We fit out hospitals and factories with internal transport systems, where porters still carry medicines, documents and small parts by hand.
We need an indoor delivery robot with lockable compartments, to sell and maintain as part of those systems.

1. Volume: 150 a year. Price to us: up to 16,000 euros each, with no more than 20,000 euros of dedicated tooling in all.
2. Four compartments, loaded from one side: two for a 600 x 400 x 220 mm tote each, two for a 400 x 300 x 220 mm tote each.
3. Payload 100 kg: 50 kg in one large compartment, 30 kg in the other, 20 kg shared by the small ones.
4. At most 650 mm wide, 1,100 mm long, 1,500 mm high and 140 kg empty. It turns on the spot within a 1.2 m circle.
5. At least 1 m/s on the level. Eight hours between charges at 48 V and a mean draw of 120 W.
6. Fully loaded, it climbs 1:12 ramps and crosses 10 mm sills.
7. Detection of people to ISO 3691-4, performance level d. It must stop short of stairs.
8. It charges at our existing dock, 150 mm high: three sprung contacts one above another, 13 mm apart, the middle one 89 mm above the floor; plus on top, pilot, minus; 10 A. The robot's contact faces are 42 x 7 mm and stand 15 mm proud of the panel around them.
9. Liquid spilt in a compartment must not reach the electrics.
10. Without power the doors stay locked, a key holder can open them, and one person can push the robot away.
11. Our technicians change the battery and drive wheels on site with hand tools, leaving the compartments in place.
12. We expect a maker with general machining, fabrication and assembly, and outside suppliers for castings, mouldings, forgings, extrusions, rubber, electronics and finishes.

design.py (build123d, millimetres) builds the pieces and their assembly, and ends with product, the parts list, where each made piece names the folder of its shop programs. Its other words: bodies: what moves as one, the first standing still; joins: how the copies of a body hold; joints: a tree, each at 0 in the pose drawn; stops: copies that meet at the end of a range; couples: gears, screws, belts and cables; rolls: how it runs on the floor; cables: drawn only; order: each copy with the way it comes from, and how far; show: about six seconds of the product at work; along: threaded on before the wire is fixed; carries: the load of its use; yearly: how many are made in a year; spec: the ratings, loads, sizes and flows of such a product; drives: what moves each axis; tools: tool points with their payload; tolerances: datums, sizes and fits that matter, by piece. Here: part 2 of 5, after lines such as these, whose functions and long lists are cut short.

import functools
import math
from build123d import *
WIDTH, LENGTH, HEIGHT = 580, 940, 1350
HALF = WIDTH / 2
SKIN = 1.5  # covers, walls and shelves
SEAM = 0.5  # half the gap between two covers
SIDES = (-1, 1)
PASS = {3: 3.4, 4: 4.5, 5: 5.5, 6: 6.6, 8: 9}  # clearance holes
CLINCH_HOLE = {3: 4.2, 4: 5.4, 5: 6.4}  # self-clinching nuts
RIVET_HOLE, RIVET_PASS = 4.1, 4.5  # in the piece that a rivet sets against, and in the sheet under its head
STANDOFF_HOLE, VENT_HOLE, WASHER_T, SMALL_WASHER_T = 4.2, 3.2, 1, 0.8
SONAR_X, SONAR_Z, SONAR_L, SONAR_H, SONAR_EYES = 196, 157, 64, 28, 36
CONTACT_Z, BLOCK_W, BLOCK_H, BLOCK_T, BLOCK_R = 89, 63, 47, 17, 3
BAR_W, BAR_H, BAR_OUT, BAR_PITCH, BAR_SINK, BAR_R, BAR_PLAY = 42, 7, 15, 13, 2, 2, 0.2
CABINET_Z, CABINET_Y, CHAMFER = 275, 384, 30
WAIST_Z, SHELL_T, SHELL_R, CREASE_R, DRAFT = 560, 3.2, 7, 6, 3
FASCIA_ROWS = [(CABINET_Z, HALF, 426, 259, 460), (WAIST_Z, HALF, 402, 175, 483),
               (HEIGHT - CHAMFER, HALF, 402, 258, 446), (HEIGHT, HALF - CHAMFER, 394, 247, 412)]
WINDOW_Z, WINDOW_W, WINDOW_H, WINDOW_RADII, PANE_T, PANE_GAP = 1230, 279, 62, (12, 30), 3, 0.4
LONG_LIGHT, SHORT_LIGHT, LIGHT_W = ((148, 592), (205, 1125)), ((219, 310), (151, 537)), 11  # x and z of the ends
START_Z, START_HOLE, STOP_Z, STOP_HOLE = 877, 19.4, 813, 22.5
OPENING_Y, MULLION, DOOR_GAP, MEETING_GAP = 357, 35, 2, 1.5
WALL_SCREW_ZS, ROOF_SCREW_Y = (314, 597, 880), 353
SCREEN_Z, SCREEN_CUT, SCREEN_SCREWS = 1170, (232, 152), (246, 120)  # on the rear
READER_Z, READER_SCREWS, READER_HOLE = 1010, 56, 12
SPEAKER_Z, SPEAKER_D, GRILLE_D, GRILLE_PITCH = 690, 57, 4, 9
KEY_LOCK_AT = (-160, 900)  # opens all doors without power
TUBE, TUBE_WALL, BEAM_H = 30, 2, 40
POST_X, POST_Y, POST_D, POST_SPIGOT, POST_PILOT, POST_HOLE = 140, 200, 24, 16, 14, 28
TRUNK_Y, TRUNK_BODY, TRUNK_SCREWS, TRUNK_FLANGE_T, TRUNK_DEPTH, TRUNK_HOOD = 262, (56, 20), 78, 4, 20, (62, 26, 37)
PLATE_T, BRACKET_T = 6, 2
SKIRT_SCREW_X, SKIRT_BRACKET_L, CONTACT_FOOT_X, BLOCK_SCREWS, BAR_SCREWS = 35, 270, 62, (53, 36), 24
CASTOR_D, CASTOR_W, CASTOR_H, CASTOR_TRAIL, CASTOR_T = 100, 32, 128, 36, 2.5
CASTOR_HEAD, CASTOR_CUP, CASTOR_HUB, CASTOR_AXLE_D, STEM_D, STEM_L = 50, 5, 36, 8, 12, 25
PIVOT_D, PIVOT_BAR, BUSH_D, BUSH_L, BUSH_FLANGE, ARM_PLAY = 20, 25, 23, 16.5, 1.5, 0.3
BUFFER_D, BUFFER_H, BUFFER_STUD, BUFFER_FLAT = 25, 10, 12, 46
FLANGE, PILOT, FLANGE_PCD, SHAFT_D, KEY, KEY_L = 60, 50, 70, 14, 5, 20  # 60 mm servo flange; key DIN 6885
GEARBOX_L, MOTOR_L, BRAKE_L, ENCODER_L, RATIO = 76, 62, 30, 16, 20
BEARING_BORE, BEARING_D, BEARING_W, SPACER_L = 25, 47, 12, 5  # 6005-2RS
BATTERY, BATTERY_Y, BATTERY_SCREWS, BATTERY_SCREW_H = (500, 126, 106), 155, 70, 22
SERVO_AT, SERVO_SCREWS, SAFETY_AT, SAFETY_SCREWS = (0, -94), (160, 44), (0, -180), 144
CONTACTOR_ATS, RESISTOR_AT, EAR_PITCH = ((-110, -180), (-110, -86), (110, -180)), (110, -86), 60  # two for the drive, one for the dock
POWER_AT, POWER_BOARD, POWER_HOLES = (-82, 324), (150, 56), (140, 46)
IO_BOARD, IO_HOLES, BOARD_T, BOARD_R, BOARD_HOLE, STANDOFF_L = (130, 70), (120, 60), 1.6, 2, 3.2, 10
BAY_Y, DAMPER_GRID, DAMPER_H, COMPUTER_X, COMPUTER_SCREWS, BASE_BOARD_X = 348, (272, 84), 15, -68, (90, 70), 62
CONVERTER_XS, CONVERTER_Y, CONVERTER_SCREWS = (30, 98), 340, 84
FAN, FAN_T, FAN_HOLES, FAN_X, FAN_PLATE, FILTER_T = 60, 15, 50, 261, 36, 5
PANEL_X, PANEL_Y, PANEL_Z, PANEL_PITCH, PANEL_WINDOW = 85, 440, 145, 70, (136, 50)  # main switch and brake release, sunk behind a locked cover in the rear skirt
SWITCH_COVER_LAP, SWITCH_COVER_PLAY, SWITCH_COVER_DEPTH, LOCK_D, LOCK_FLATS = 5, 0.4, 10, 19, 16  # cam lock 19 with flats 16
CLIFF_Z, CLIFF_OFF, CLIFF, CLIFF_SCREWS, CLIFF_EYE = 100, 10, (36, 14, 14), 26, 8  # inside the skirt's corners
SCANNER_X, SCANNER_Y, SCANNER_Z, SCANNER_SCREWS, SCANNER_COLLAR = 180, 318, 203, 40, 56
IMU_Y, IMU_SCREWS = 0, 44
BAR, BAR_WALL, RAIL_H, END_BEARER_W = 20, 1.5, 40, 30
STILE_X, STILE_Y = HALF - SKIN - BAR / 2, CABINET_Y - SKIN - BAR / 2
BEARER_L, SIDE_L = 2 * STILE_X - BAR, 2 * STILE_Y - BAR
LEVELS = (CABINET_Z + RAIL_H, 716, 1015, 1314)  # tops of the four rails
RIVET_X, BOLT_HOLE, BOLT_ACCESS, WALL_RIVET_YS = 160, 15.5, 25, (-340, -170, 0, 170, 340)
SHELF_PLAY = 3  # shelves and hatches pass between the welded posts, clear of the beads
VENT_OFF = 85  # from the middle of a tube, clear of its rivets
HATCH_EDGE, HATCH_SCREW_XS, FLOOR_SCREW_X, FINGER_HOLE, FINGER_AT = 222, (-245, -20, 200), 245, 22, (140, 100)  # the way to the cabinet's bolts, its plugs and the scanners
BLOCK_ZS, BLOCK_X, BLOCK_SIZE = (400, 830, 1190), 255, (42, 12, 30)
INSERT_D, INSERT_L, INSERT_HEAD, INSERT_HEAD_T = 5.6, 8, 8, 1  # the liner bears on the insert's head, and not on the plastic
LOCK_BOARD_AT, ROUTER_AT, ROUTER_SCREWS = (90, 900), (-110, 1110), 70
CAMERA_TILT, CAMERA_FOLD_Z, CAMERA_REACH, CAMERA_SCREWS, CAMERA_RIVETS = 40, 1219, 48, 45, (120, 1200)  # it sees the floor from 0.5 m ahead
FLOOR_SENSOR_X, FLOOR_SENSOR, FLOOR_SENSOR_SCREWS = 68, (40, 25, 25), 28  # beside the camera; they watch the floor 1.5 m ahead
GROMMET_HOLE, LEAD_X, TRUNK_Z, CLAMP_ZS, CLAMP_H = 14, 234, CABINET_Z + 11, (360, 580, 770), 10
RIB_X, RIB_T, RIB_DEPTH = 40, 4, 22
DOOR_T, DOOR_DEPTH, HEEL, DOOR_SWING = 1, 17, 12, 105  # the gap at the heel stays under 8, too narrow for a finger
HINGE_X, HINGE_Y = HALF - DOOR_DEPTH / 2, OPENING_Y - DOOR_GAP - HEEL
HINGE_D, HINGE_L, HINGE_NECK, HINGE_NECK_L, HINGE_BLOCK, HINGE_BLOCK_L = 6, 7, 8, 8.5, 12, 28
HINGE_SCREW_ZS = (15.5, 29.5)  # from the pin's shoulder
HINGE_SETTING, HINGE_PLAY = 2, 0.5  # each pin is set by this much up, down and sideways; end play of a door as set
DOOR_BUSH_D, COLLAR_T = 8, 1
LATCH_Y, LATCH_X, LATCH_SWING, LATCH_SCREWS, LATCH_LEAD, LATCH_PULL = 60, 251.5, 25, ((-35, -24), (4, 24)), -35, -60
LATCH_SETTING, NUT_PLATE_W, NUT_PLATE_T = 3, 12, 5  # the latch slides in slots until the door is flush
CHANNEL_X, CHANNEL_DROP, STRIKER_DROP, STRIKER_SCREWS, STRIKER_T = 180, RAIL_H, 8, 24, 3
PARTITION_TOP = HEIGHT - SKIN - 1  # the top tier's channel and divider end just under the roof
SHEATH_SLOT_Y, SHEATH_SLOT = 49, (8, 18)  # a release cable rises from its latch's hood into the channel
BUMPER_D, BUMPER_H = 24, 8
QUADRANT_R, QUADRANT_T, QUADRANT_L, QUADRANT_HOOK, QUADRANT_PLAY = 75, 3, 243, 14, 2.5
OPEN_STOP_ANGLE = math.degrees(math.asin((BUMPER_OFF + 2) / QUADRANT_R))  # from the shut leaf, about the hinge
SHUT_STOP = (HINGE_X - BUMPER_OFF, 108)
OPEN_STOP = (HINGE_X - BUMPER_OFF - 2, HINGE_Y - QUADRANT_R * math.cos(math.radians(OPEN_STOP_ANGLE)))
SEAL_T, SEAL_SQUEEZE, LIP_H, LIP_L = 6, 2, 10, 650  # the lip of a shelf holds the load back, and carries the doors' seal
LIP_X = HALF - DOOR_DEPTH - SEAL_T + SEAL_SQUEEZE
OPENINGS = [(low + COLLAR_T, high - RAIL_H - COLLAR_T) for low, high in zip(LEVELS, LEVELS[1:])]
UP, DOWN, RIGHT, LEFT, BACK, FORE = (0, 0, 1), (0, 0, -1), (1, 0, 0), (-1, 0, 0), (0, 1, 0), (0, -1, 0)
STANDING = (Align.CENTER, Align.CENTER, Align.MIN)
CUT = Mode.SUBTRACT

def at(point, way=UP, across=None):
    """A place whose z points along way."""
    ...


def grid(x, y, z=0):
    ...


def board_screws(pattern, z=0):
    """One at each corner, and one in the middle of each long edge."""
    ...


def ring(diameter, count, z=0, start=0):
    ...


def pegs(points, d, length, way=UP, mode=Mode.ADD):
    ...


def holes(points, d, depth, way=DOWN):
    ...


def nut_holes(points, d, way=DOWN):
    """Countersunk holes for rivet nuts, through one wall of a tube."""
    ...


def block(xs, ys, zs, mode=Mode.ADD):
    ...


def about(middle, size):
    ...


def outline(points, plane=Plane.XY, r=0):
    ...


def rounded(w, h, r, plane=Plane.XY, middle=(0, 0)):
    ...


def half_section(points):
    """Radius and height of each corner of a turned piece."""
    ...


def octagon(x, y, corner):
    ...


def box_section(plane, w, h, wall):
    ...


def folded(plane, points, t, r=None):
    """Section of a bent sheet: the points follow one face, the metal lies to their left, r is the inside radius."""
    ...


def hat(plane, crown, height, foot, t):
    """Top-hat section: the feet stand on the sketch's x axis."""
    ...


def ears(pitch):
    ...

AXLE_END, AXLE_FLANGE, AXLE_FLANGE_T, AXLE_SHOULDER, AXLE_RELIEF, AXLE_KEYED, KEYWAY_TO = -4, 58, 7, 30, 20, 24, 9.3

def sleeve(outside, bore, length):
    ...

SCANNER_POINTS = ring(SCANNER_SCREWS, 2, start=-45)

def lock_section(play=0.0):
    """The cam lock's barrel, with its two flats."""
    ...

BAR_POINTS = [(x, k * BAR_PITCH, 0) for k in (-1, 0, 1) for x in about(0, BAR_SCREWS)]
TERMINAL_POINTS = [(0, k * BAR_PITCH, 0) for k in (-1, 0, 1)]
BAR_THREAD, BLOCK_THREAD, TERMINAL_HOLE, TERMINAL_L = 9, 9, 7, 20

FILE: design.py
def make_contact_block():
    with BuildPart() as insulator:
        extrude(rounded(BLOCK_W, BLOCK_H, BLOCK_R), BLOCK_T)
        for k in (-1, 0, 1):
            extrude(rounded(BAR_W + 2 * BAR_PLAY, BAR_H + 2 * BAR_PLAY, BAR_R + BAR_PLAY, Plane.XY.offset(BLOCK_T), (0, k * BAR_PITCH)), -BAR_SINK, mode=CUT)
        holes(BAR_POINTS, PASS[3], BLOCK_T, UP)
        holes(TERMINAL_POINTS, TERMINAL_HOLE, BLOCK_T, UP)  # a brass post takes each lead to its bar, metal to metal
        holes(grid(*BLOCK_SCREWS), 4, BLOCK_THREAD, UP)
        holes(grid(*BLOCK_SCREWS), 3.3, BLOCK_THREAD + 3, UP)
    return insulator.part


def make_contact_bar():
    points = [(x, 0, 0) for x in (0, *about(0, BAR_SCREWS))]
    with BuildPart() as bar:
        extrude(rounded(BAR_W, BAR_H, BAR_R), BAR_OUT + BAR_SINK)
        holes(points, 3, BAR_THREAD, UP)
        holes(points, 2.5, BAR_THREAD + 2, UP)
    return bar.part


# ---------------------------------------------------------------- Cabinet frame: welded tube; its rivet holes are drilled after welding, each sheet's through one template

def make_cabinet_post():
    with BuildPart() as post:
        extrude(box_section(Plane.XY, BAR, BAR, TUBE_WALL), LEVELS[-1] - CABINET_Z)
        nut_holes([(BAR / 2, 0, z - CABINET_Z) for z in WALL_SCREW_ZS], 4, LEFT)  # used in one of the four, vents in the others
    return post.part


def side_tube(height):
    """Runs along y, its top on z = 0."""
    with BuildPart() as rail:
        extrude(box_section(Plane.XZ.shift_origin((0, 0, -height / 2)), BAR, height, BAR_WALL), SIDE_L / 2, both=True)
    return rail.part


def wall_rail(height):
    with BuildPart() as rail:
        add(side_tube(height))
        holes([(-BAR / 2, y, BAR / 2 - height) for y in WALL_RIVET_YS], RIVET_HOLE, BAR_WALL, RIGHT)
        holes([(0, VENT_OFF, -height)], VENT_HOLE, BAR_WALL, UP)
    return rail.part


def make_sill():
    return wall_rail(RAIL_H)


def make_back_rail():
    return wall_rail(BAR)


def make_door_rail():
    """Takes the bushes of the doors above and of the doors below."""
    with BuildPart() as rail:
        add(side_tube(RAIL_H))
        holes([(HINGE_X - STILE_X, s * HINGE_Y, 0) for s in SIDES], DOOR_BUSH_D, RAIL_H)
    return rail.part


def cross_tube(width, height, wall):
    """Runs along x, its top on z = 0."""
    with BuildPart() as tube:
        extrude(box_section(Plane.YZ.shift_origin((0, 0, -height / 2)), width, height, wall), BEARER_L / 2, both=True)
    return tube.part


def make_end_bearer():
    with BuildPart() as bearer:
        add(cross_tube(END_BEARER_W, BAR, BAR_WALL))
        holes([(s * RIVET_X, -END_BEARER_W / 2, -BAR / 2) for s in SIDES], RIVET_HOLE, BAR_WALL, BACK)
        holes([(VENT_OFF, 0, -BAR)], VENT_HOLE, BAR_WALL, UP)
    return bearer.part


def make_shelf_bearer():
    with BuildPart() as bearer:
        add(cross_tube(BAR, BAR, BAR_WALL))
        holes([(s * RIVET_X, 0, 0) for s in SIDES], RIVET_HOLE, BAR_WALL)
        holes([(VENT_OFF, 0, 0)], VENT_HOLE, BAR_WALL)
    return bearer.part


def make_floor_beam():
    with BuildPart() as beam:
        add(cross_tube(RAIL_H, RAIL_H, TUBE_WALL))
        holes([(s * POST_X, 0, 0) for s in SIDES], BOLT_ACCESS, TUBE_WALL)  # lets the M8 bolt and its washer through
        holes([(s * POST_X, 0, -RAIL_H) for s in SIDES], BOLT_HOLE, TUBE_WALL, UP)
        nut_holes([(x, 0, 0) for x in (*HATCH_SCREW_XS, FLOOR_SCREW_X)], 4)
    return beam.part


def latch_channel(height, bearer_ys):
    """Carries two latches and four door stops. It runs from liner to liner and its web closes up to the sheet above, so no lead or release cable lies in a locker."""
    end, lip, play = CABINET_Y - SKIN - 2.5, BEARER_L / 2 + 0.2, 0.5
    bearers = [about(y, BAR + 2 * play) for y in bearer_ys] + [(s * (CABINET_Y - SKIN - END_BEARER_W - play), s * end) for s in SIDES]
    with BuildPart() as channel:
        extrude(folded(Plane.XZ, [(CHANNEL_X, height), (CHANNEL_X, 0), (lip, 0)], SKIN), end, both=True)
        for span in bearers:
            block((CHANNEL_X, CHANNEL_X + SKIN), span, (CHANNEL_DROP - BAR, CHANNEL_DROP + play), CUT)
        for s in SIDES:
            block((lip - 1, lip), (s * (SIDE_L / 2 - play), s * end), (0, SKIN), CUT)  # clears the post
            for x, y in LATCH_SCREWS:
                extrude(rounded(PASS[4] + LATCH_SETTING, PASS[4], PASS[4] / 2, middle=(LATCH_X + x, s * LATCH_Y + y)), SKIN, mode=CUT)
            extrude(rounded(*SHEATH_SLOT, 3, middle=(LATCH_X + LATCH_PULL, s * LATCH_Y + SHEATH_SLOT_Y)), SKIN, mode=CUT)
            holes([(LATCH_X + LATCH_LEAD, s * LATCH_Y, 0)], GROMMET_HOLE, SKIN, UP)
            holes([(x, s * y, 0) for x, y in (SHUT_STOP, OPEN_STOP)], CLINCH_HOLE[5], SKIN, UP)
    return channel.part


def make_latch_channel():
    return latch_channel(CHANNEL_DROP - SEAM, (-POST_Y, 0, POST_Y))


def make_top_latch_channel():
    return latch_channel(PARTITION_TOP - LEVELS[3] + CHANNEL_DROP, (0,))


def make_latch_nut_plate():
    """Lies in the channel, and takes the latch's two screws from below."""
    first, second = (Vector(p) for p in LATCH_SCREWS)
    with BuildPart() as plate:
        with BuildSketch():
            SlotCenterPoint((first + second) / 2, first, NUT_PLATE_W)
        extrude(amount=NUT_PLATE_T)
        holes(LATCH_SCREWS, 4, NUT_PLATE_T, UP)
    return plate.part


# ---------------------------------------------------------------- Inside the cabinet

SHELF_BACK, SHELF_Y = SKIN + SEAM - HALF, SIDE_L / 2 - SHELF_PLAY


def shelf(back, points, hole):
    with BuildPart() as sheet:
        block((back, LIP_X - 2 * SKIN), (-SHELF_Y, SHELF_Y), (0, SKIN))
        extrude(folded(Plane.XZ, [(LIP_X - LIP_H, 0), (LIP_X, 0), (LIP_X, SKIN + LIP_H)], SKIN), LIP_L / 2, both=True)
        holes(points, hole, SKIN, UP)
    return sheet.part


def make_floor_shelf():
    """The fixed strip of the lowest floor, behind the doors."""
    return shelf(HATCH_EDGE + 2 * SEAM, [(FLOOR_SCREW_X, s * POST_Y, 0) for s in SIDES], 5.5)


def make_floor_hatch():
    """Half of the lowest floor; it lies on a floor beam and two bearers. Turned over, it is the other half."""
    with BuildPart() as hatch:
        extrude(outline([(SHELF_BACK, SEAM), (HATCH_EDGE, SEAM), (HATCH_EDGE, SHELF_Y), (SHELF_BACK, SHELF_Y)], r=2), SKIN)
        holes([(x, POST_Y, 0) for x in HATCH_SCREW_XS], 5.5, SKIN, UP)
        holes([FINGER_AT], FINGER_HOLE, SKIN, UP)
    return hatch.part


def make_shelf():
    return shelf(SHELF_BACK, [(s * RIVET_X, y, 0) for s in SIDES for y in (-POST_Y, 0, POST_Y)], RIVET_PASS)


DIVIDER_Z, PULL_X = LEVELS[2] + SKIN, LATCH_X + LATCH_PULL
LEAD_ZS = [level - CHANNEL_DROP + 9.5 for level in LEVELS[1:]]
DIVIDER_WEB, PULL_APART = 15, 2  # the two release cables of a tier run side by side
LAP_RIVETS = [(x, DIVIDER_WEB + SKIN, LEVELS[3] - 2 * BAR) for x in (-240, -45, 150)]


def make_divider():
    """Parts the top tier; its front flange backs the post between the two doors."""
    web, tip, out, bend, heel, toe = DIVIDER_WEB, -11, HALF - SKIN, 2 * SKIN, LIP_X - 6, LIP_H + 2
    top, step, notch = LEVELS[3] - BAR - DIVIDER_Z, OPENINGS[2][1] - DIVIDER_Z, CHANNEL_X - 2
    with BuildPart() as divider:
        extrude(outline([(1 - out, bend), (heel, bend), (heel, toe), (out - bend, toe), (out - bend, step), (notch, step), (notch, top - bend), (1 - out, top - bend)],
                        Plane.XZ.offset(-web)), SKIN, dir=FORE)
        extrude(folded(Plane.YZ, [(tip, 0), (web, 0), (web, 10)], SKIN), RIVET_X + 90, both=True)
        extrude(folded(Plane.YZ, [(web, top - 10), (web, top), (tip, top)], SKIN), RIVET_X + 14, both=True)
        extrude(folded(Plane.XY.offset(toe + bend), [(out, -web), (out, web), (out - 10, web)], SKIN), step - toe - 2 * bend)
        holes([(s * RIVET_X, 0, 0) for s in SIDES], RIVET_PASS, top, UP)
        holes([(x, web, z - DIVIDER_Z) for x, _, z in LAP_RIVETS], RIVET_HOLE, SKIN, FORE)
    return divider.part


def make_divider_head():
    """Laps the divider and carries it on to the roof, between the far wall and the latch channel. Drawn at its height above the floor."""
    wall, rail, channel = SKIN + 3 - HALF, 1 - BEARER_L / 2, CHANNEL_X - 2
    foot, step, eaves = LAP_RIVETS[0][2] - 10, LEVELS[3] + 1, HEIGHT - CHAMFER - 2
    with BuildPart() as head:
        extrude(outline([(rail, foot), (channel, foot), (channel, PARTITION_TOP), (wall + PARTITION_TOP - eaves, PARTITION_TOP), (wall, eaves), (wall, step), (rail, step)],
                        Plane.XZ.offset(-DIVIDER_WEB)), SKIN, dir=BACK)
        holes(LAP_RIVETS, RIVET_PASS, SKIN, FORE)
    return head.part


ROOF_RIVET_Z = HEIGHT - 17
LINER_RIVETS = [(s * RIVET_X, z) for s in SIDES for z in [level - BAR / 2 for level in LEVELS]]


def liner(door_side):
    """x runs across the robot and y upward; z points out of the cabinet."""
    x, top, cut = HALF - SKIN, HEIGHT - SKIN, CHAMFER + 1
    with BuildPart() as sheet:
        extrude(outline([(-x, CABINET_Z), (x, CABINET_Z), (x, top - cut), (x - cut, top), (cut - x, top), (-x, top - cut)]), SKIN)
        holes(LINER_RIVETS + [(s * RIVET_X, ROOF_RIVET_Z) for s in SIDES], RIVET_PASS, SKIN, UP)
        holes([(s * BLOCK_X, z) for s in SIDES for z in BLOCK_ZS], 6, SKIN, UP)
        extrude(rounded(60, 2 * (RAIL_H - BAR + 5), 6, middle=(0, CABINET_Z)), SKIN, mode=CUT)  # the trunk passes here, round the bearer's corner
        for tier in range(3):  # for the hook of the shut door's quadrant
            extrude(rounded(54, QUADRANT_T + 5, 2, middle=(door_side * (HINGE_X - 51), quadrant_height(tier))), SKIN, mode=CUT)
    return sheet.part


def make_rear_liner():
    with BuildPart() as sheet:
        add(liner(-1))
        holes([(-PULL_X, z) for z in LEAD_ZS], GROMMET_HOLE, SKIN, UP)
    return sheet.part


def make_front_liner():
    with BuildPart() as sheet:
        add(liner(1))
        holes([(LEAD_X, z) for z in LEAD_ZS], GROMMET_HOLE, SKIN, UP)
        holes([(LOCK_BOARD_AT[0] + x, LOCK_BOARD_AT[1] + y) for x, y, _ in board_screws(IO_HOLES)], STANDOFF_HOLE, SKIN, UP)
        holes([(x, ROUTER_AT[1]) for x in about(ROUTER_AT[0], ROUTER_SCREWS)], PASS[3], SKIN, UP)
        holes([(x, CAMERA_RIVETS[1]) for x in about(0, CAMERA_RIVETS[0])], RIVET_HOLE, SKIN, UP)
    return sheet.part


CAMERA_SEAT = Location((0, CAMERA_FOLD_Z, SKIN), (CAMERA_TILT, 0, 0)) * Location((0, CAMERA_REACH, 0))
FLOOR_SENSOR_XS = [x for s in SIDES for x in about(s * FLOOR_SENSOR_X, FLOOR_SENSOR_SCREWS)]


def make_camera_bracket():
    """Leans out from the liner, so that the camera and the floor sensors look down through the window. y runs upward, z out of the cabinet."""
    tip = (CAMERA_SEAT * Location((0, 14, 0))).position
    with BuildPart() as bracket:
        extrude(folded(Plane.YZ, [(tip.Y, tip.Z), (CAMERA_FOLD_Z, SKIN), (CAMERA_RIVETS[1] - 12, SKIN)], SKIN), FLOOR_SENSOR_X + FLOOR_SENSOR[0] / 2 + 2, both=True)
        holes([(x, CAMERA_RIVETS[1], 0) for x in about(0, CAMERA_RIVETS[0])], RIVET_PASS, SKIN, UP)
        holes([(CAMERA_SEAT * Location((x, 0, 0))).position for x in (*about(0, CAMERA_SCREWS), *FLOOR_SENSOR_XS)], PASS[3], SKIN, -Plane(CAMERA_SEAT).z_dir)
    return bracket.part


# ---------------------------------------------------------------- Walls and roof, drawn at their height above the floor

CHAMFER_WAY = (math.sqrt(0.5), 0, math.sqrt(0.5))
ROOF_SCREWS = [Vector(HALF - CHAMFER / 2, s * ROOF_SCREW_Y, HEIGHT - CHAMFER / 2) for s in SIDES]


def side_wall(points, hole):
    section = [(HALF, CABINET_Z), (HALF, HEIGHT - CHAMFER), (HALF - CHAMFER + 0.7, HEIGHT - 0.7)]
    with BuildPart() as wall:
        extrude(folded(Plane.XZ, section, SKIN), CABINET_Y, both=True)
        holes([(HALF, y, z) for y, z in points], hole, SKIN, LEFT)
        holes(ROOF_SCREWS, 5.5, SKIN, -Vector(CHAMFER_WAY))
    return wall.part


SURROUND_SCREWS = [(STILE_Y, z) for z in WALL_SCREW_ZS]
FAR_WALL_RIVETS = [(y, z) for z in (CABINET_Z + BAR / 2, *(level - BAR / 2 for level in LEVELS[1:])) for y in WALL_RIVET_YS]


def make_door_surround():
    spans = [[(-OPENING_Y, OPENING_Y)]] * 2 + [[(-OPENING_Y, -MULLION / 2), (MULLION / 2, OPENING_Y)]]
    with BuildPart() as surround:
        add(side_wall(SURROUND_SCREWS, 5.5))
        for heights, tier in zip(OPENINGS, spans):
            for span in tier:
                block((HALF - SKIN, HALF), span, heights, CUT)
    return surround.part


def make_far_wall():  # the back of the lockers: riveted to the sill and the rails, and taped to the posts
    return side_wall(FAR_WALL_RIVETS, RIVET_PASS)


def make_roof():
    """Its sloping flanges lie under the chamfers of the walls."""
    x, y, lap = HALF - CHAMFER - SKIN * math.sqrt(2), CABINET_Y - SKIN, 22
    with BuildPart() as roof:
        extrude(folded(Plane.XZ, [(x + lap, HEIGHT - lap), (x, HEIGHT), (-x, HEIGHT), (-x - lap, HEIGHT - lap)], SKIN), y - 2 * SKIN, both=True)
        extrude(folded(Plane.YZ, [(y, HEIGHT - 28), (y, HEIGHT), (-y, HEIGHT), (-y, HEIGHT - 28)], SKIN), x - 4, both=True)
        for s in SIDES:
            holes([(i * RIVET_X, s * y, ROOF_RIVET_Z) for i in SIDES], RIVET_HOLE, SKIN, (0, -s, 0))
            holes([(s * p.X, p.Y, p.Z) for p in ROOF_SCREWS], CLINCH_HOLE[4], 3 * SKIN, (-s, 0, -1))
    return roof.part


# ---------------------------------------------------------------- Doors: z is the hinge line, the leaf runs toward +y

def door_height(tier):
    return OPENINGS[tier][1] - OPENINGS[tier][0] - 2 * DOOR_GAP


def hinge_slot(plane):
    return rounded(HINGE_NECK + 0.4 + 2 * HINGE_SETTING, HINGE_NECK + 0.4, HINGE_NECK / 2 + 0.2, plane.rotated((0, 0, 90)))


def door(tier, free_edge):
    """A folded pan; the necks of its hinge pins pass through slots in its flanges. Turned over, it hangs on the other hand."""
    x, y, z, bend = DOOR_DEPTH / 2, HINGE_Y - free_edge, door_height(tier) / 2, 2 * DOOR_T
    with BuildPart() as pan:
        extrude(folded(Plane.XY, [(-x, -HEEL), (x, -HEEL), (x, y), (-x, y)], DOOR_T), z - bend, both=True)
        extrude(folded(Plane.XZ.offset(HEEL - bend - 0.3), [(-x, -z), (x, -z), (x, z), (-x, z)], DOOR_T), HEEL + y - 2 * bend - 0.6, dir=BACK)
        extrude(hinge_slot(Plane.XY), z, both=True, mode=CUT)
    return pan.part


def make_bottom_door():
    return door(0, MEETING_GAP / 2)


def make_middle_door():
    return door(1, MEETING_GAP / 2)


def make_top_door():
    return door(2, MULLION / 2 + DOOR_GAP)


STRIKER_HOLE_DROP, STIFFENER_DROP = STRIKER_DROP + 14, 4  # the screws lie below the latch, where a key reaches them


def door_stiffener(tier):
    """Spot welded to the door, it makes a closed tube that keeps the pan from twisting. z points into the cabinet, y upward from the striker's screws."""
    above = STRIKER_HOLE_DROP - STIFFENER_DROP
    with BuildPart() as stiffener:
        extrude(hat(Plane.XZ.offset(-above), 44, DOOR_DEPTH - DOOR_T, 15, SKIN), door_height(tier) - 2 * STIFFENER_DROP, dir=FORE)
        holes([(x, 0, DOOR_DEPTH - DOOR_T) for x in about(0, STRIKER_SCREWS)], CLINCH_HOLE[3], SKIN)
    return stiffener.part


def make_long_stiffener():
    return door_stiffener(0)


def make_short_stiffener():
    return door_stiffener(1)


def quadrant_height(tier):
    return OPENINGS[tier][1] - DOOR_GAP - DOOR_T - QUADRANT_T / 2


def behind_leaf(radius, angle):
    """A point so many degrees round the hinge from the leaf, on its inner side."""
    return Vector(0, radius).rotate(Axis.Z, angle)


def make_door_quadrant():
    """Spot welded under the door's top flange, which its long leg stiffens; its hook meets the stop when the door is wide open."""
    edge, back, throat = -DOOR_DEPTH / 2, DOOR_DEPTH / 2 - 2.5, BUMPER_D / 2 + QUADRANT_PLAY
    rim, hook = QUADRANT_R - throat, OPEN_STOP_ANGLE + DOOR_SWING - math.degrees(QUADRANT_PLAY / QUADRANT_R)
    corner, root = (edge, math.sqrt(rim ** 2 - edge ** 2)), behind_leaf(rim, hook)
    crook, tip = (behind_leaf(QUADRANT_R, hook) + behind_leaf(throat, hook + angle) for angle in (120, 60))
    across = behind_leaf(QUADRANT_HOOK, hook + 100)
    with BuildPart() as quadrant:
        with BuildSketch() as flat:
            with BuildLine():
                Polyline(tip, tip + across, behind_leaf(rim, hook + 22), (edge, 2.5 - HEEL), (back, 2.5 - HEEL), (back, QUADRANT_L), (edge, QUADRANT_L), corner)
                ThreePointArc(corner, behind_leaf(rim, hook / 2), root)
                ThreePointArc(root, crook, tip)
            make_face()
            fillet(flat.vertices().sort_by_distance(root)[1:], 2)
            with Locations((DOOR_DEPTH / 4, 0)):  # a notch for the hinge pin
                RectangleRounded(HINGE_NECK + 1 + DOOR_DEPTH / 2, HINGE_NECK + 1 + 2 * HINGE_SETTING, 2, mode=CUT)
        extrude(amount=QUADRANT_T / 2, both=True)
    return quadrant.part


HINGE_RUN = HINGE_D - 0.04


def make_hinge_pin():
    """Its shoulder, on z = 0, bears on the bush in the rail; its square shank is clamped to the door."""
    r, neck = HINGE_RUN / 2, HINGE_NECK / 2
    with BuildPart() as pin:
        revolve(half_section([(0, -HINGE_L), (r - 0.8, -HINGE_L), (r, 0.8 - HINGE_L), (r, 0), (neck, 0), (neck, HINGE_NECK_L), (0, HINGE_NECK_L)]), Axis.Z)
        block(about(0, HINGE_BLOCK), about(0, HINGE_BLOCK), (HINGE_NECK_L, HINGE_NECK_L + HINGE_BLOCK_L))
        holes([(-HINGE_BLOCK / 2, 0, z) for z in HINGE_SCREW_ZS], 4, HINGE_BLOCK, RIGHT)
    return pin.part


LUG_FACE, HINGE_SCREW_MIDDLE, HINGE_SCREW_PITCH = -HINGE_BLOCK / 2 - SKIN, sum(HINGE_SCREW_ZS) / 2, HINGE_SCREW_ZS[1] - HINGE_SCREW_ZS[0]


def make_hinge_lug():
    """Spot welded to the door's heel and face, it boxes the corner in; a hinge pin is clamped behind its wide holes."""
    skin, side = DOOR_DEPTH / 2 - DOOR_T - SKIN, HEEL - DOOR_T
    with BuildPart() as lug:
        extrude(folded(Plane.XY, [(skin, side + 15), (skin, side), (LUG_FACE, side), (LUG_FACE, -side), (skin, -side)], SKIN), HINGE_BLOCK_L / 2 + 2, both=True)
        holes([(LUG_FACE, 0, z) for z in about(0, HINGE_SCREW_PITCH)], 4 + 2 * HINGE_SETTING, SKIN, RIGHT)
    return lug.part


def make_hinge_plate():
    """Bridges the wide holes in a hinge lug, under the two screws of its pin."""
    with BuildPart() as plate:
        extrude(rounded(HINGE_BLOCK_L, HINGE_BLOCK + 2, 3), BRACKET_T)
        holes([(x, 0, 0) for x in about(0, HINGE_SCREW_PITCH)], PASS[4], BRACKET_T, UP)
    return plate.part


def make_door_stop():
    return sleeve(BUMPER_D, PASS[5], BUMPER_H)


def make_door_seal():  # drawn as cut; the shut doors' lower flanges press a third of the way into it
    with BuildPart() as seal:
        block((0, SEAL_T), about(0, LIP_L), (0, LIP_H))
    return seal.part


# ---------------------------------------------------------------- Fascia and rear cover: vacuum formed on one tool

RIM_Y = CABINET_Y + SEAM
LEAN = math.tan(math.radians(DRAFT))


def face_depth(z):
    """How far ahead of the axle the fascia's front lies at a height."""
    low, high = FASCIA_ROWS[:2] if z < WAIST_Z else FASCIA_ROWS[1:3]
    return low[4] + (high[4] - low[4]) * (z - low[0]) / (high[0] - low[0])


def on_face(x, z, deep=0.0, angle=0.0):
    """A place on the fascia's front, its z pointing out."""
    return at((x, -face_depth(z), z), (0, -1, face_depth(z) - face_depth(z + 1)), RIGHT) * Location((0, 0, -deep), angle)


def fascia_section(z, flank_x, flank_y, front_x, front_y, inset, r, past):
    half = [(flank_x + past * LEAN, past - RIM_Y), (flank_x - (flank_y - RIM_Y) * LEAN, -flank_y), (front_x, -front_y)]
    with BuildSketch(Plane.XY.offset(z)) as sketch:
        Polygon(*[(-x, y) for x, y in half], *half[::-1], align=None)
        if inset:
            offset(amount=-inset, kind=Kind.INTERSECTION)
        fillet(sketch.vertices().filter_by(lambda v: v.Y < -RIM_Y), r)
    return sketch.sketch


def fascia_body(wall=0.0, past=5.0):
    """The faceted nose, less a wall, carried on past its rim. The four corner facets twist."""
    mitre = wall * math.tan(math.pi / 8)
    lean = face_depth(WAIST_Z) - face_depth(WAIST_Z + 1)
    drops, insets = (0, 0, mitre, wall), (wall, wall, wall - mitre * lean, mitre)
    skin = Solid.make_loft([fascia_section(z - drop, *row, inset, SHELL_R - wall, past).wire() for (z, *row), drop, inset in zip(FASCIA_ROWS, drops, insets)], ruled=True)
    with BuildPart() as body:
        add(Solid(Shell([Face(f.outer_wire()) if f.is_planar else f for f in skin.faces()])))
        split(bisect_by=Plane((0, -RIM_Y, CABINET_Z + wall + 0.3), z_dir=(0, LEAN, 1)))  # draft
        split(bisect_by=Plane((0, -RIM_Y, HEIGHT - wall - 0.3), z_dir=(0, LEAN, -1)))
        level = body.edges().filter_by(lambda e: e.bounding_box().size.Z < CREASE_R and e.center().Y < -RIM_Y - SEAM)
        fillet(level.filter_by(lambda e: abs(e.center().Z - WAIST_Z) > CREASE_R), CREASE_R - wall)
    return body.part


@functools.cache
def fascia_shell():
    with BuildPart() as shell:
        add(fascia_body())
        add(fascia_body(SHELL_T, 15), mode=CUT)
        split(bisect_by=Plane.XZ.offset(RIM_Y), keep=Keep.TOP)
    return shell.part


def window_outline(grown=0.0):
    with BuildSketch() as sketch:
        Rectangle(WINDOW_W + 2 * grown, WINDOW_H + 2 * grown)
        fillet(sketch.vertices().group_by(Axis.Y)[-1], WINDOW_RADII[0] + grown)
        fillet(sketch.vertices().group_by(Axis.Y)[0], WINDOW_RADII[1] + grown)
    return sketch.sketch


def light_place(ends, side, deep=0.0):
    """x runs up along the light strip."""
    a, b = (on_face(side * x, z).position for x, z in ends)
    return at((a + b) / 2, Plane(on_face(0, ends[0][1])).z_dir, b - a) * Location((0, 0, -deep))


def light_length(ends):
    return round((on_face(*ends[0]).position - on_face(*ends[1]).position).length + LIGHT_W)


def fascia_openings():
    """As seen from the front: x and z."""
    with BuildSketch() as sketch:
        with Locations((0, WINDOW_Z)):
            add(window_outline(PANE_GAP))
        for (x0, z0), (x1, z1) in (LONG_LIGHT, SHORT_LIGHT):
            for s in SIDES:
                SlotCenterPoint((s * (x0 + x1) / 2, (z0 + z1) / 2), (s * x1, z1), LIGHT_W + 2 * PANE_GAP)
        for z, d in ((START_Z, START_HOLE), (STOP_Z, STOP_HOLE)):
            with Locations((0, z)):
                Circle(d / 2)
    return sketch.sketch


SCREEN_POINTS = [(x, SCREEN_Z + y) for x, y, _ in grid(*SCREEN_SCREWS)]
READER_POINTS = [(x, READER_Z) for x in about(0, READER_SCREWS)]
GRILLE_POINTS = [(i * GRILLE_PITCH, SPEAKER_Z + j * GRILLE_PITCH) for j in range(-2, 3) for i in range(-2, 3) if i * i + j * j < 8]

def rear_openings():
    with BuildSketch() as sketch:
        with Locations((0, SCREEN_Z)):
            RectangleRounded(*SCREEN_CUT, 6)
        for points, d in (([(0, STOP_Z)], STOP_HOLE), ([(0, READER_Z)], READER_HOLE), ([KEY_LOCK_AT], START_HOLE), (SCREEN_POINTS + READER_POINTS + GRILLE_POINTS, GRILLE_D)):
            with Locations(*points):
                Circle(d / 2)
    return sketch.sketch


def routed_shell(openings):
    with BuildPart() as shell:
        add(fascia_shell())
        with BuildSketch(Plane.XZ.offset(RIM_Y)):
            add(openings)
        extrude(amount=LENGTH / 4, mode=CUT)
    return shell.part


def make_fascia():
    return routed_shell(fascia_openings())


def make_rear_cover():
    return routed_shell(rear_openings())


def make_window():
    with BuildPart() as pane:
        extrude(window_outline(), PANE_T)
    return pane.part


def make_window_frame():  # the ledge that the window is bonded to
    with BuildPart() as frame:
        extrude(window_outline(10), -BRACKET_T)
        extrude(window_outline(-6), -BRACKET_T, mode=CUT)
    return frame.part


def diffuser(ends):
    with BuildPart() as strip:
        extrude(rounded(light_length(ends), LIGHT_W, LIGHT_W / 2), PANE_T)
    return strip.part


def make_long_diffuser():
    return diffuser(LONG_LIGHT)


def make_short_diffuser():
    return diffuser(SHORT_LIGHT)


BLOCK_OUT = HALF - SHELL_T - BLOCK_X - 0.17


def make_fascia_block():
    """Cemented to the shell's flank; z is the screw's axis."""
    length, depth, height = BLOCK_SIZE
    with BuildPart() as lug:
        extrude(outline([(BLOCK_OUT - length, 0), (BLOCK_OUT, 0), (BLOCK_OUT - depth * LEAN, depth), (BLOCK_OUT - length, depth)], Plane.XZ), height / 2, both=True)
        holes([(0, 0, 0)], INSERT_D, depth, UP)
    return lug.part


def make_shell_rib():
    """Cemented in the shell beside the stop button; its feet carry a blow to the liner over two end bearers."""
    def inside(z, depth=0.0):
        return SHELL_T + 0.1 + depth - face_depth(z), z
    low, high = LEVELS[1] - BAR, LEVELS[2]
    with BuildPart() as rib:
        with BuildSketch(Plane.YZ) as side:
            Polygon((-RIM_Y, low), (-RIM_Y, low + BAR), inside(low + BAR, RIB_DEPTH), inside(high - BAR, RIB_DEPTH), (-RIM_Y, high - BAR), (-RIM_Y, high),
                    inside(high), inside(low), align=None)
            fillet(side.vertices().filter_by(lambda v: v.X < -RIM_Y - 1 and low + 1 < v.Y < high - 1), 12)
        extrude(amount=RIB_T / 2, both=True)
    return rib.part


# ---------------------------------------------------------------- Circuit boards

def bare_board(size, screws):
    with BuildPart() as board:
        extrude(rounded(*size, BOARD_R), BOARD_T)
        holes(board_screws(screws), BOARD_HOLE, BOARD_T, UP)
    return board.part


def make_io_board():
    return bare_board(IO_BOARD, IO_HOLES)


def make_power_board():
    return bare_board(POWER_BOARD, POWER_HOLES)


# Where the plugs stand on the two boards
CHANNEL_PLUGS = [(-49 + 14 * k, 22) for k in range(8)]
IO_SUPPLY_PLUG, IO_BUS_PLUG = (-46, -26), (44, -27)
POWER_PLUGS, POLE_PITCH = {"in": (-44, -17), "drive": (-30, 17), "24 V": (22, 20), "12 V": (50, 20)}, 7.2


# ---------------------------------------------------------------- Bought drive units

def servo_flange(z):
    return outline(octagon(FLANGE / 2, FLANGE / 2, 2), Plane.XY.offset(z))


def servo_barrel(z, length):
    """The square barrel is fluted for the flange screws."""
    extrude(servo_flange(z), -length)
    holes(ring(FLANGE_PCD + 8, 4, z, 45), 19, length)


def make_gearbox_case():
    with BuildPart() as case:
        extrude(servo_flange(0), -8)
        pegs([(0, 0, 0)], PILOT - 0.02, 3)
        pegs([(0, 0, 0)], FLANGE - 1, GEARBOX_L, DOWN)
        extrude(servo_flange(-GEARBOX_L), 26)
        holes([(0, 0, 3)], 17.1, 12)
        holes([(0, 0, -8)], 46, 48.1)
        holes([(0, 0, -8)], 31, GEARBOX_L)
        holes([(0, 0, -GEARBOX_L)], PILOT, 4, UP)
        holes(ring(FLANGE_PCD, 4, 0, 45), 5, 8)
        holes(ring(FLANGE_PCD, 4, -GEARBOX_L, 45), 5, 12, UP)
    return case.part


KEY_Z = 11  # from the gearbox's face to the key


def make_gearbox_output():
    with BuildPart() as output:
        revolve(half_section([(0, -32), (22.5, -32), (22.5, -8.2), (8.5, -8.2), (8.5, 4), (SHAFT_D / 2 - 0.01, 4), (SHAFT_D / 2 - 0.01, 33.5), (SHAFT_D / 2 - 0.5, 34), (0, 34)]), Axis.Z)
        extrude(key_outline(), KEY, dir=RIGHT, mode=CUT)
    return output.part


def key_outline():
    return rounded(KEY_L, KEY, KEY / 2, Plane((SHAFT_D / 2 - 3, 0, KEY_Z + KEY_L / 2), x_dir=UP, z_dir=RIGHT))


def make_key():
    with BuildPart() as key:
        extrude(key_outline(), KEY, dir=RIGHT)
    return key.part


def make_gearbox_input():
    with BuildPart() as sun:
        revolve(half_section([(SHAFT_D / 2, 4 - GEARBOX_L), (15, 4 - GEARBOX_L), (15, -56), (22.9, -56), (22.9, -47), (6, -47), (6, -32.1), (0, -32.1), (0, -49), (SHAFT_D / 2, -49)]), Axis.Z)
        block((0, KEYWAY_TO), about(0, KEY), (4 - GEARBOX_L, -49), CUT)
    return sun.part


MOTOR_PLUG_Z, ENCODER_PLUG_Z, PLUG_OUT = -46, -MOTOR_L - BRAKE_L - ENCODER_L / 2, FLANGE / 2 + 10


def make_motor_stator():
    with BuildPart() as stator:
        servo_barrel(0, MOTOR_L)
        extrude(servo_flange(0), -7)
        pegs([(0, 0, 0)], PILOT - 0.02, 3)
        holes([(0, 0, 3)], SHAFT_D + 0.1, MOTOR_L + 3)
        holes([(0, 0, -12)], 33, 42)
        holes(ring(FLANGE_PCD, 4, 0, 45), PASS[5], 7)
        pegs([(-FLANGE / 2, 0, MOTOR_PLUG_Z)], 16, 10, LEFT)  # socket for power and brake
    return stator.part


def make_motor_rotor():
    with BuildPart() as rotor:
        pegs([(0, 0, 26)], SHAFT_D - 0.02, 26 + MOTOR_L + BRAKE_L + 8, DOWN)
        pegs([(0, 0, -12.2)], 32, 41.6, DOWN)
        block((0, SHAFT_D / 2 + 2), about(0, KEY - 0.02), (7, 24))
        pegs([(0, 0, -MOTOR_L - 5)], 44, 3, DOWN)  # brake disc
    return rotor.part


RELEASE_Z, RELEASE_OUT = -MOTOR_L - BRAKE_L / 2, FLANGE / 2 + 16


def make_motor_brake():  # its hand release lever and the stop for the cable are drawn as part of the case
    with BuildPart() as brake:
        servo_barrel(-MOTOR_L, BRAKE_L)
        holes([(0, 0, -MOTOR_L)], 46, 8.2)
        holes([(0, 0, -MOTOR_L)], SHAFT_D + 2, BRAKE_L)
        block((-FLANGE / 2 - 8, -FLANGE / 2), about(0, 30), about(RELEASE_Z, 12))
        pegs([(-RELEASE_OUT, 0, RELEASE_Z)], 8, 8, RIGHT)
    return brake.part


def make_motor_encoder():
    with BuildPart() as encoder:
        servo_barrel(-MOTOR_L - BRAKE_L, ENCODER_L)
        holes([(0, 0, -MOTOR_L - BRAKE_L)], SHAFT_D + 1, 10)
        pegs([(-FLANGE / 2, 0, ENCODER_PLUG_Z)], 12, 10, LEFT)
    return encoder.part


def make_bearing_inner_ring():
    return sleeve(32, BEARING_BORE, BEARING_W)


def make_bearing_outer_ring():
    return sleeve(BEARING_D, 32.2, BEARING_W)


def make_pivot_bush():
    r, seat, end = PIVOT_D / 2 + 0.01, BUSH_D / 2, BUSH_FLANGE - BUSH_L
    with BuildPart() as bush:
        revolve(half_section([(r, end), (seat - 0.7, end), (seat, end + 1.2), (seat, 0), (15, 0), (15, BUSH_FLANGE), (r + 0.4, BUSH_FLANGE), (r, BUSH_FLANGE - 0.4)]), Axis.Z)
    return bush.part


def make_bump_buffer():
    r = BUFFER_D / 2
    with BuildPart() as buffer:
        revolve(half_section([(0, -BUFFER_STUD), (3, -BUFFER_STUD), (3, 0), (r, 0), (r, BUFFER_H), (0, BUFFER_H)]), Axis.Z)
    return buffer.part


FORK_TOP, CASTOR_AXLE = -CASTOR_CUP - 0.2, (CASTOR_TRAIL, 0, CASTOR_D / 2 - CASTOR_H)


def make_castor_head():
    r, stem, under_fork = CASTOR_HEAD / 2, STEM_D / 2, FORK_TOP - CASTOR_T - 0.2
    with BuildPart() as head:
        revolve(half_section([(0, under_fork - 2), (stem + 2.5, under_fork - 2), (stem + 2.5, under_fork), (stem, under_fork), (stem, -CASTOR_CUP), (r, -CASTOR_CUP),
                              (r, -2), (r - 2, 0), (stem, 0), (stem, STEM_L - 1), (stem - 1, STEM_L), (0, STEM_L)]), Axis.Z)
    return head.part


def make_castor_fork():
    (x, _, z), crown, wide = CASTOR_AXLE, 0.7 * CASTOR_HEAD, CASTOR_HUB + 2 * CASTOR_T
    with BuildPart() as fork:
        with BuildSketch(Plane.XY.offset(FORK_TOP)):
            Circle(CASTOR_HEAD / 2)
            Rectangle(crown, wide)
            Circle(STEM_D / 2 + 0.1, mode=CUT)
        extrude(amount=-CASTOR_T)
        for s in SIDES:
            with BuildSketch(Plane.XZ.offset(s * (CASTOR_HUB + CASTOR_T) / 2)):
                Polygon((-crown / 2, FORK_TOP), (-crown / 2, FORK_TOP - CASTOR_T), (x - 8, z - 6), (x + 10, z + 2), (crown / 2, FORK_TOP), align=None)
                with Locations((x, z)):
                    Circle(1.3 * CASTOR_AXLE_D)
            extrude(amount=CASTOR_T / 2, both=True)
            pegs([(x, s * wide / 2, z)], 1.7 * CASTOR_AXLE_D, 3.2, (0, s, 0))
        pegs([(x, -wide / 2, z)], CASTOR_AXLE_D, wide, BACK)
    return fork.part


def make_castor_wheel():
    (x, _, z), hub = CASTOR_AXLE, CASTOR_HUB - 0.4
    with BuildPart() as wheel:
        pegs([(x, -CASTOR_W / 2, z)], CASTOR_D, CASTOR_W, BACK)
        fillet(wheel.edges().filter_by(GeomType.CIRCLE), CASTOR_W / 5)
        for s in SIDES:
            holes([(x, s * CASTOR_W / 2, z)], 74, CASTOR_W / 4, (0, -s, 0))
        pegs([(x, -hub / 2, z)], 18, hub, BACK)
        holes([(x, -hub / 2, z)], CASTOR_AXLE_D + 0.2, hub, BACK)
    return wheel.part


# ---------------------------------------------------------------- Bought electrics of the base

BATTERY_PLUGS = {"power": (-32, 70), "charge": (0, 70), "bus": (32, 70)}  # y and z on the end face


def make_battery():
    length, width, height = BATTERY
    with BuildPart() as pack:
        Box(length, width, height, align=STANDING)
        fillet(pack.edges().filter_by(Axis.X), 4)
        for s in SIDES:
            holes([(s * length / 2, y, BATTERY_SCREW_H) for y in about(0, BATTERY_SCREWS / 2)], 5, 10, (-s, 0, 0))
        for y, z in BATTERY_PLUGS.values():
            block((length / 2, length / 2 + 16), about(y, 22), (z - 22, z))
    return pack.part


def cased_unit(size, plate, screws, plugs, hole=PASS[4]):
    """A case on a 2 mm mounting plate, with sockets on its top."""
    with BuildPart() as unit:
        extrude(rounded(*plate, 3), BRACKET_T)
        extrude(rounded(*size[:2], 2), size[2])
        holes(screws, hole, BRACKET_T, UP)
        for x, y in plugs:
            block(about(x, 14), about(y, 10), (size[2], size[2] + PLUG_H))
    return unit.part


def plug_rows(pitch, apart, *rows):
    """Rows of sockets, from the front to the rear."""
    return {name: (pitch * (k - row.count(", ") / 2), apart * (j - (len(rows) - 1) / 2)) for j, row in enumerate(rows) for k, name in enumerate(row.split(", "))}


PLUG_H = 6
SERVO, CONTACTOR, FUSE, RESISTOR, CONVERTER, SAFETY, COMPUTER = (146, 90, 36), (40, 46, 48), (24, 46, 24), (16, 46, 16), (60, 70, 30), (130, 72, 35), (116, 96, 42)
SERVO_PLUGS = {"motor L": (-60, 20), "encoder L": (-20, 20), "encoder R": (20, 20), "motor R": (60, 20),
               "power": (-55, -34), "logic": (-25, -34), "bus": (-5, -34), "stop": (15, -34), "brakes": (35, -34), "speed": (55, -34)}
CONTACTOR_PLUGS = plug_rows(20, 28, "in, coil", "out, mirror")
FUSE_PLUGS = plug_rows(0, 28, "out", "in")
CONVERTER_PLUGS = plug_rows(18, 48, "in, out 1, out 2", "out 3, out 4")
SAFETY_PLUGS = plug_rows(18, 17, "cliff 1, front scanner, link, front stop, start, cord, cliff 2", "sonar 1, sonar 3, floor 1, floor 2, sonar 4, sonar 2",
                         "coil 1, mirror 1, coil 2, mirror 2, torque off, brakes, speed", "cliff 4, rear stop, supply, rear scanner, release, cliff 3")
COMPUTER_PLUGS = plug_rows(14, 76, "front scanner, speaker, camera, lock bus, io bus, usb 1, usb 2", "supply, screen, rear scanner, router, drive bus, imu, battery, link")


def make_servo_drive():
    return cased_unit(SERVO, (SERVO_SCREWS[0] + 12, SERVO[1]), grid(*SERVO_SCREWS), SERVO_PLUGS.values())


def make_contactor():
    return cased_unit(CONTACTOR, (CONTACTOR[0], EAR_PITCH + 12), ears(EAR_PITCH), CONTACTOR_PLUGS.values())


def make_fuse_holder():
    return cased_unit(FUSE, (FUSE[0], EAR_PITCH + 12), ears(EAR_PITCH), FUSE_PLUGS.values())


def make_precharge_resistor():
    return cased_unit(RESISTOR, (RESISTOR[0], EAR_PITCH + 12), ears(EAR_PITCH), FUSE_PLUGS.values())


def make_converter():
    return cased_unit(CONVERTER, (CONVERTER[0], CONVERTER_SCREWS + 12), ears(CONVERTER_SCREWS), CONVERTER_PLUGS.values())


def make_safety_controller():
    return cased_unit(SAFETY, (SAFETY_SCREWS + 12, SAFETY[1]), [(x, 0, 0) for x in about(0, SAFETY_SCREWS)], SAFETY_PLUGS.values())


def make_inertial_sensor():
    return cased_unit((32, 32, 6), (IMU_SCREWS + 9, 32), [(x, 0, 0) for x in about(0, IMU_SCREWS)], [(0, -9)], PASS[3])


def make_computer():
    with BuildPart() as computer:
        add(cased_unit(COMPUTER, COMPUTER[:2], grid(*COMPUTER_SCREWS), COMPUTER_PLUGS.values(), 3))
        holes(grid(*COMPUTER_SCREWS), 3, 6, UP)
        with Locations((0, 0, COMPUTER[2])), GridLocations(0, 8, 1, 7):
            Box(COMPUTER[0], 5, 20, mode=CUT)  # cooling fins
    return computer.part


def make_fan():  # its rotor is drawn as part of the case
    with BuildPart() as fan:
        extrude(rounded(FAN, FAN, 4), FAN_T)
        Hole(FAN / 2 - 1.5)
        holes(grid(FAN_HOLES, FAN_HOLES), PASS[4], FAN_T, UP)
        Cylinder(13, FAN_T - 1, align=STANDING)
        with PolarLocations(20, 4, 45):
            Box(20, 3, 2, align=STANDING)
        with Locations((0, 0, 8)), PolarLocations(19.5, 7):
            Box(15, 12, 1, rotation=(35, 0, 0))
    return fan.part


SWITCH_DEPTH, RELEASE_DEPTH, RELEASE_TRAVEL, SCANNER_SIDE, SCANNER_NECK, SCANNER_H = 36, 30, 12, 60, 57, 86


def make_main_switch():  # its knob is drawn as part of the body
    with BuildPart() as switch:
        block(about(0, 40), about(0, 40), (-BRACKET_T - SWITCH_DEPTH, -BRACKET_T))
        pegs([(0, 0, -BRACKET_T)], 22, 10)
        pegs([(0, 0, 8)], 18, 6)
        block(about(0, 18), about(0, 7), (14, 24))
    return switch.part


def make_brake_release_body():
    with BuildPart() as body:
        block(about(0, 36), about(0, 30), (-BRACKET_T - RELEASE_DEPTH, -BRACKET_T))
        pegs([(0, 0, -BRACKET_T)], 22, 10)
        holes([(0, 0, 8)], 8.2, 2 * RELEASE_TRAVEL + 8)
        holes([(0, 0, -8)], 14.2, RELEASE_TRAVEL + 4)
    return body.part


KNOB_Z, KNOB_THREAD = 14, 8


def make_brake_release_rod():
    """Pulled out, it lifts both brakes by their cables and locks there; its switch keeps the drive off meanwhile."""
    collar, tip = -8 - RELEASE_TRAVEL, KNOB_Z + KNOB_THREAD
    with BuildPart() as rod:
        revolve(half_section([(0, collar - 4), (7, collar - 4), (7, collar), (4, collar), (4, tip), (0, tip)]), Axis.Z)
    return rod.part


def make_brake_release_knob():
    tip = KNOB_Z + KNOB_THREAD
    with BuildPart() as knob:
        revolve(half_section([(4, KNOB_Z), (7, KNOB_Z), (14, 19), (14, 23), (13, 24), (0, 24), (0, tip), (4, tip)]), Axis.Z)
    return knob.part


LOCK_L, LOCK_PLUG, LOCK_TURN, CAM_T, CAM_W, CAM_CRANK, CAM_SQUARE = 10, 13, 90, 2, 14, 14, 7
CAM_SEAT = -LOCK_L - 0.1


def make_cover_lock_barrel():
    """The cover's face is z = 0."""
    with BuildPart() as barrel:
        extrude(lock_section(), -LOCK_L)
        revolve(half_section([(0, 0), (11.5, 0), (11.5, 1.5), (10.5, 2.5), (0, 2.5)]), Axis.Z)
        Hole(LOCK_PLUG / 2 + 0.05)
    return barrel.part


def make_cover_lock_plug():
    with BuildPart() as plug:
        pegs([(0, 0, 2.5)], LOCK_PLUG, 2.5 - CAM_SEAT, DOWN)
        block(about(0, CAM_SQUARE), about(0, CAM_SQUARE), (CAM_SEAT - CAM_T + 0.2, CAM_SEAT))
        holes([(0, 0, CAM_SEAT - CAM_T)], 5, 8.5, UP)
        block(about(0, 2), about(0, 8), (-2, 2.5), CUT)  # the mouth of the keyway
    return plug.part


def make_cover_lock_cam():
    """Both ends are cranked forward, and lie behind the skirt above and below the window."""
    face, tip = -2 * SKIN - 0.05, PANEL_WINDOW[1] / 2 + SWITCH_COVER_LAP
    half = [(CAM_CRANK, CAM_SEAT), (CAM_CRANK, face), (tip, face), (tip, face - CAM_T), (CAM_CRANK + CAM_T, face - CAM_T), (CAM_CRANK + CAM_T, CAM_SEAT - CAM_T)]
    with BuildPart() as cam:
        extrude(outline(half + [(-y, z) for y, z in half[::-1]], Plane.YZ), CAM_W / 2, both=True)
        for s in SIDES:  # ramps that draw the cover in
            extrude(outline([(s * CAM_W / 2, face), (s * CAM_W / 4, face), (s * CAM_W / 2, face - 1)], Plane.XZ), tip, both=True, mode=CUT)
        block(about(0, CAM_SQUARE), about(0, CAM_SQUARE), (CAM_SEAT - CAM_T, CAM_SEAT), CUT)
    return cam.part


def make_scanner_base():
    """It faces the diagonal between x and y."""
    with BuildPart() as base:
        extrude(rounded(SCANNER_SIDE, SCANNER_SIDE, 10, Plane.XY.rotated((0, 0, 45))), 40)
        pegs([(0, 0, 0)], SCANNER_COLLAR, SCANNER_NECK)
        holes(SCANNER_POINTS, 3, 6, UP)
    return base.part


def make_scanner_head():
    """Its beam leaves 62.5 above the base."""
    with BuildPart() as head:
        revolve(half_section([(0, SCANNER_NECK), (27, SCANNER_NECK), (24, SCANNER_H - 4), (20, SCANNER_H), (0, SCANNER_H)]), Axis.Z)
    return head.part


def make_cliff_sensor():
    """Looks down at the floor ahead of a castor, and outboard of all wheels."""
    with BuildPart() as sensor:
        extrude(rounded(*CLIFF[:2], 2), CLIFF[2])
        holes([(0, 0, 0)], CLIFF_EYE - 2, 1, UP)
        holes([(x, 0, 0) for x in about(0, CLIFF_SCREWS)], 3, 6, UP)
    return sensor.part


TRUNK_NOSE, TRUNK_BARB = (50, 14, 12), 0.5


def trunk_nose(mode):
    """The plug's nose, with the barbs of its two latches."""
    length, width, depth = TRUNK_NOSE
    top = TRUNK_FLANGE_T
    extrude(rounded(length, width, 2, Plane.XY.offset(top)), -depth, mode=mode)
    for s in SIDES:
        extrude(outline([(s * length / 2, top - depth / 2), (s * (length / 2 + TRUNK_BARB), top - depth / 2), (s * length / 2, top - depth + 1)], Plane.XZ), 4, both=True, mode=mode)


def make_trunk_socket():
    with BuildPart() as socket:
        extrude(rounded(TRUNK_SCREWS + 14, TRUNK_BODY[1] + 12, 4), TRUNK_FLANGE_T)
        extrude(rounded(*TRUNK_BODY, 3), -TRUNK_DEPTH)
        holes([(x, 0, 0) for x in about(0, TRUNK_SCREWS)], PASS[4], TRUNK_FLANGE_T, UP)
        trunk_nose(CUT)
    return socket.part


def make_trunk_plug():
    """The cabinet's cables leave through the side of its hood."""
    with BuildPart() as plug:
        extrude(rounded(*TRUNK_HOOD[:2], 4, Plane.XY.offset(TRUNK_FLANGE_T)), TRUNK_HOOD[2])
        trunk_nose(Mode.ADD)
    return plug.part


def make_damper():
    with BuildPart() as damper:
        Cylinder(7.5, DAMPER_H, align=STANDING)
        pegs([(0, 0, 0)], 4, 6, DOWN)
        holes([(0, 0, DAMPER_H)], 4, 6)
    return damper.part


# ---------------------------------------------------------------- Bought panel fittings: the panel's face is z = 0

SONAR_DEPTH = 18


def make_sonar():
    with BuildPart() as sonar:
        extrude(rounded(SONAR_L, SONAR_H, SONAR_H / 2), 1.5)
        extrude(rounded(SONAR_L - 4, SONAR_H - 4, SONAR_H / 2 - 2), -SONAR_DEPTH)
        for s in SIDES:  # spring clips
            extrude(outline([(s * 11.9, -SKIN), (s * 12.8, -SKIN), (s * 11.9, -8)], Plane.YZ), 6, both=True)
        holes([(x, 0, 1.5) for x in about(0, SONAR_EYES)], 20, 3)
        pegs([(x, 0, 1.5) for x in about(0, SONAR_EYES)], 15.5, 3, DOWN)
    return sonar.part


def make_sonar_ring():
    return sleeve(20, 15.5, 3)


SOCKET_DEPTH = 26
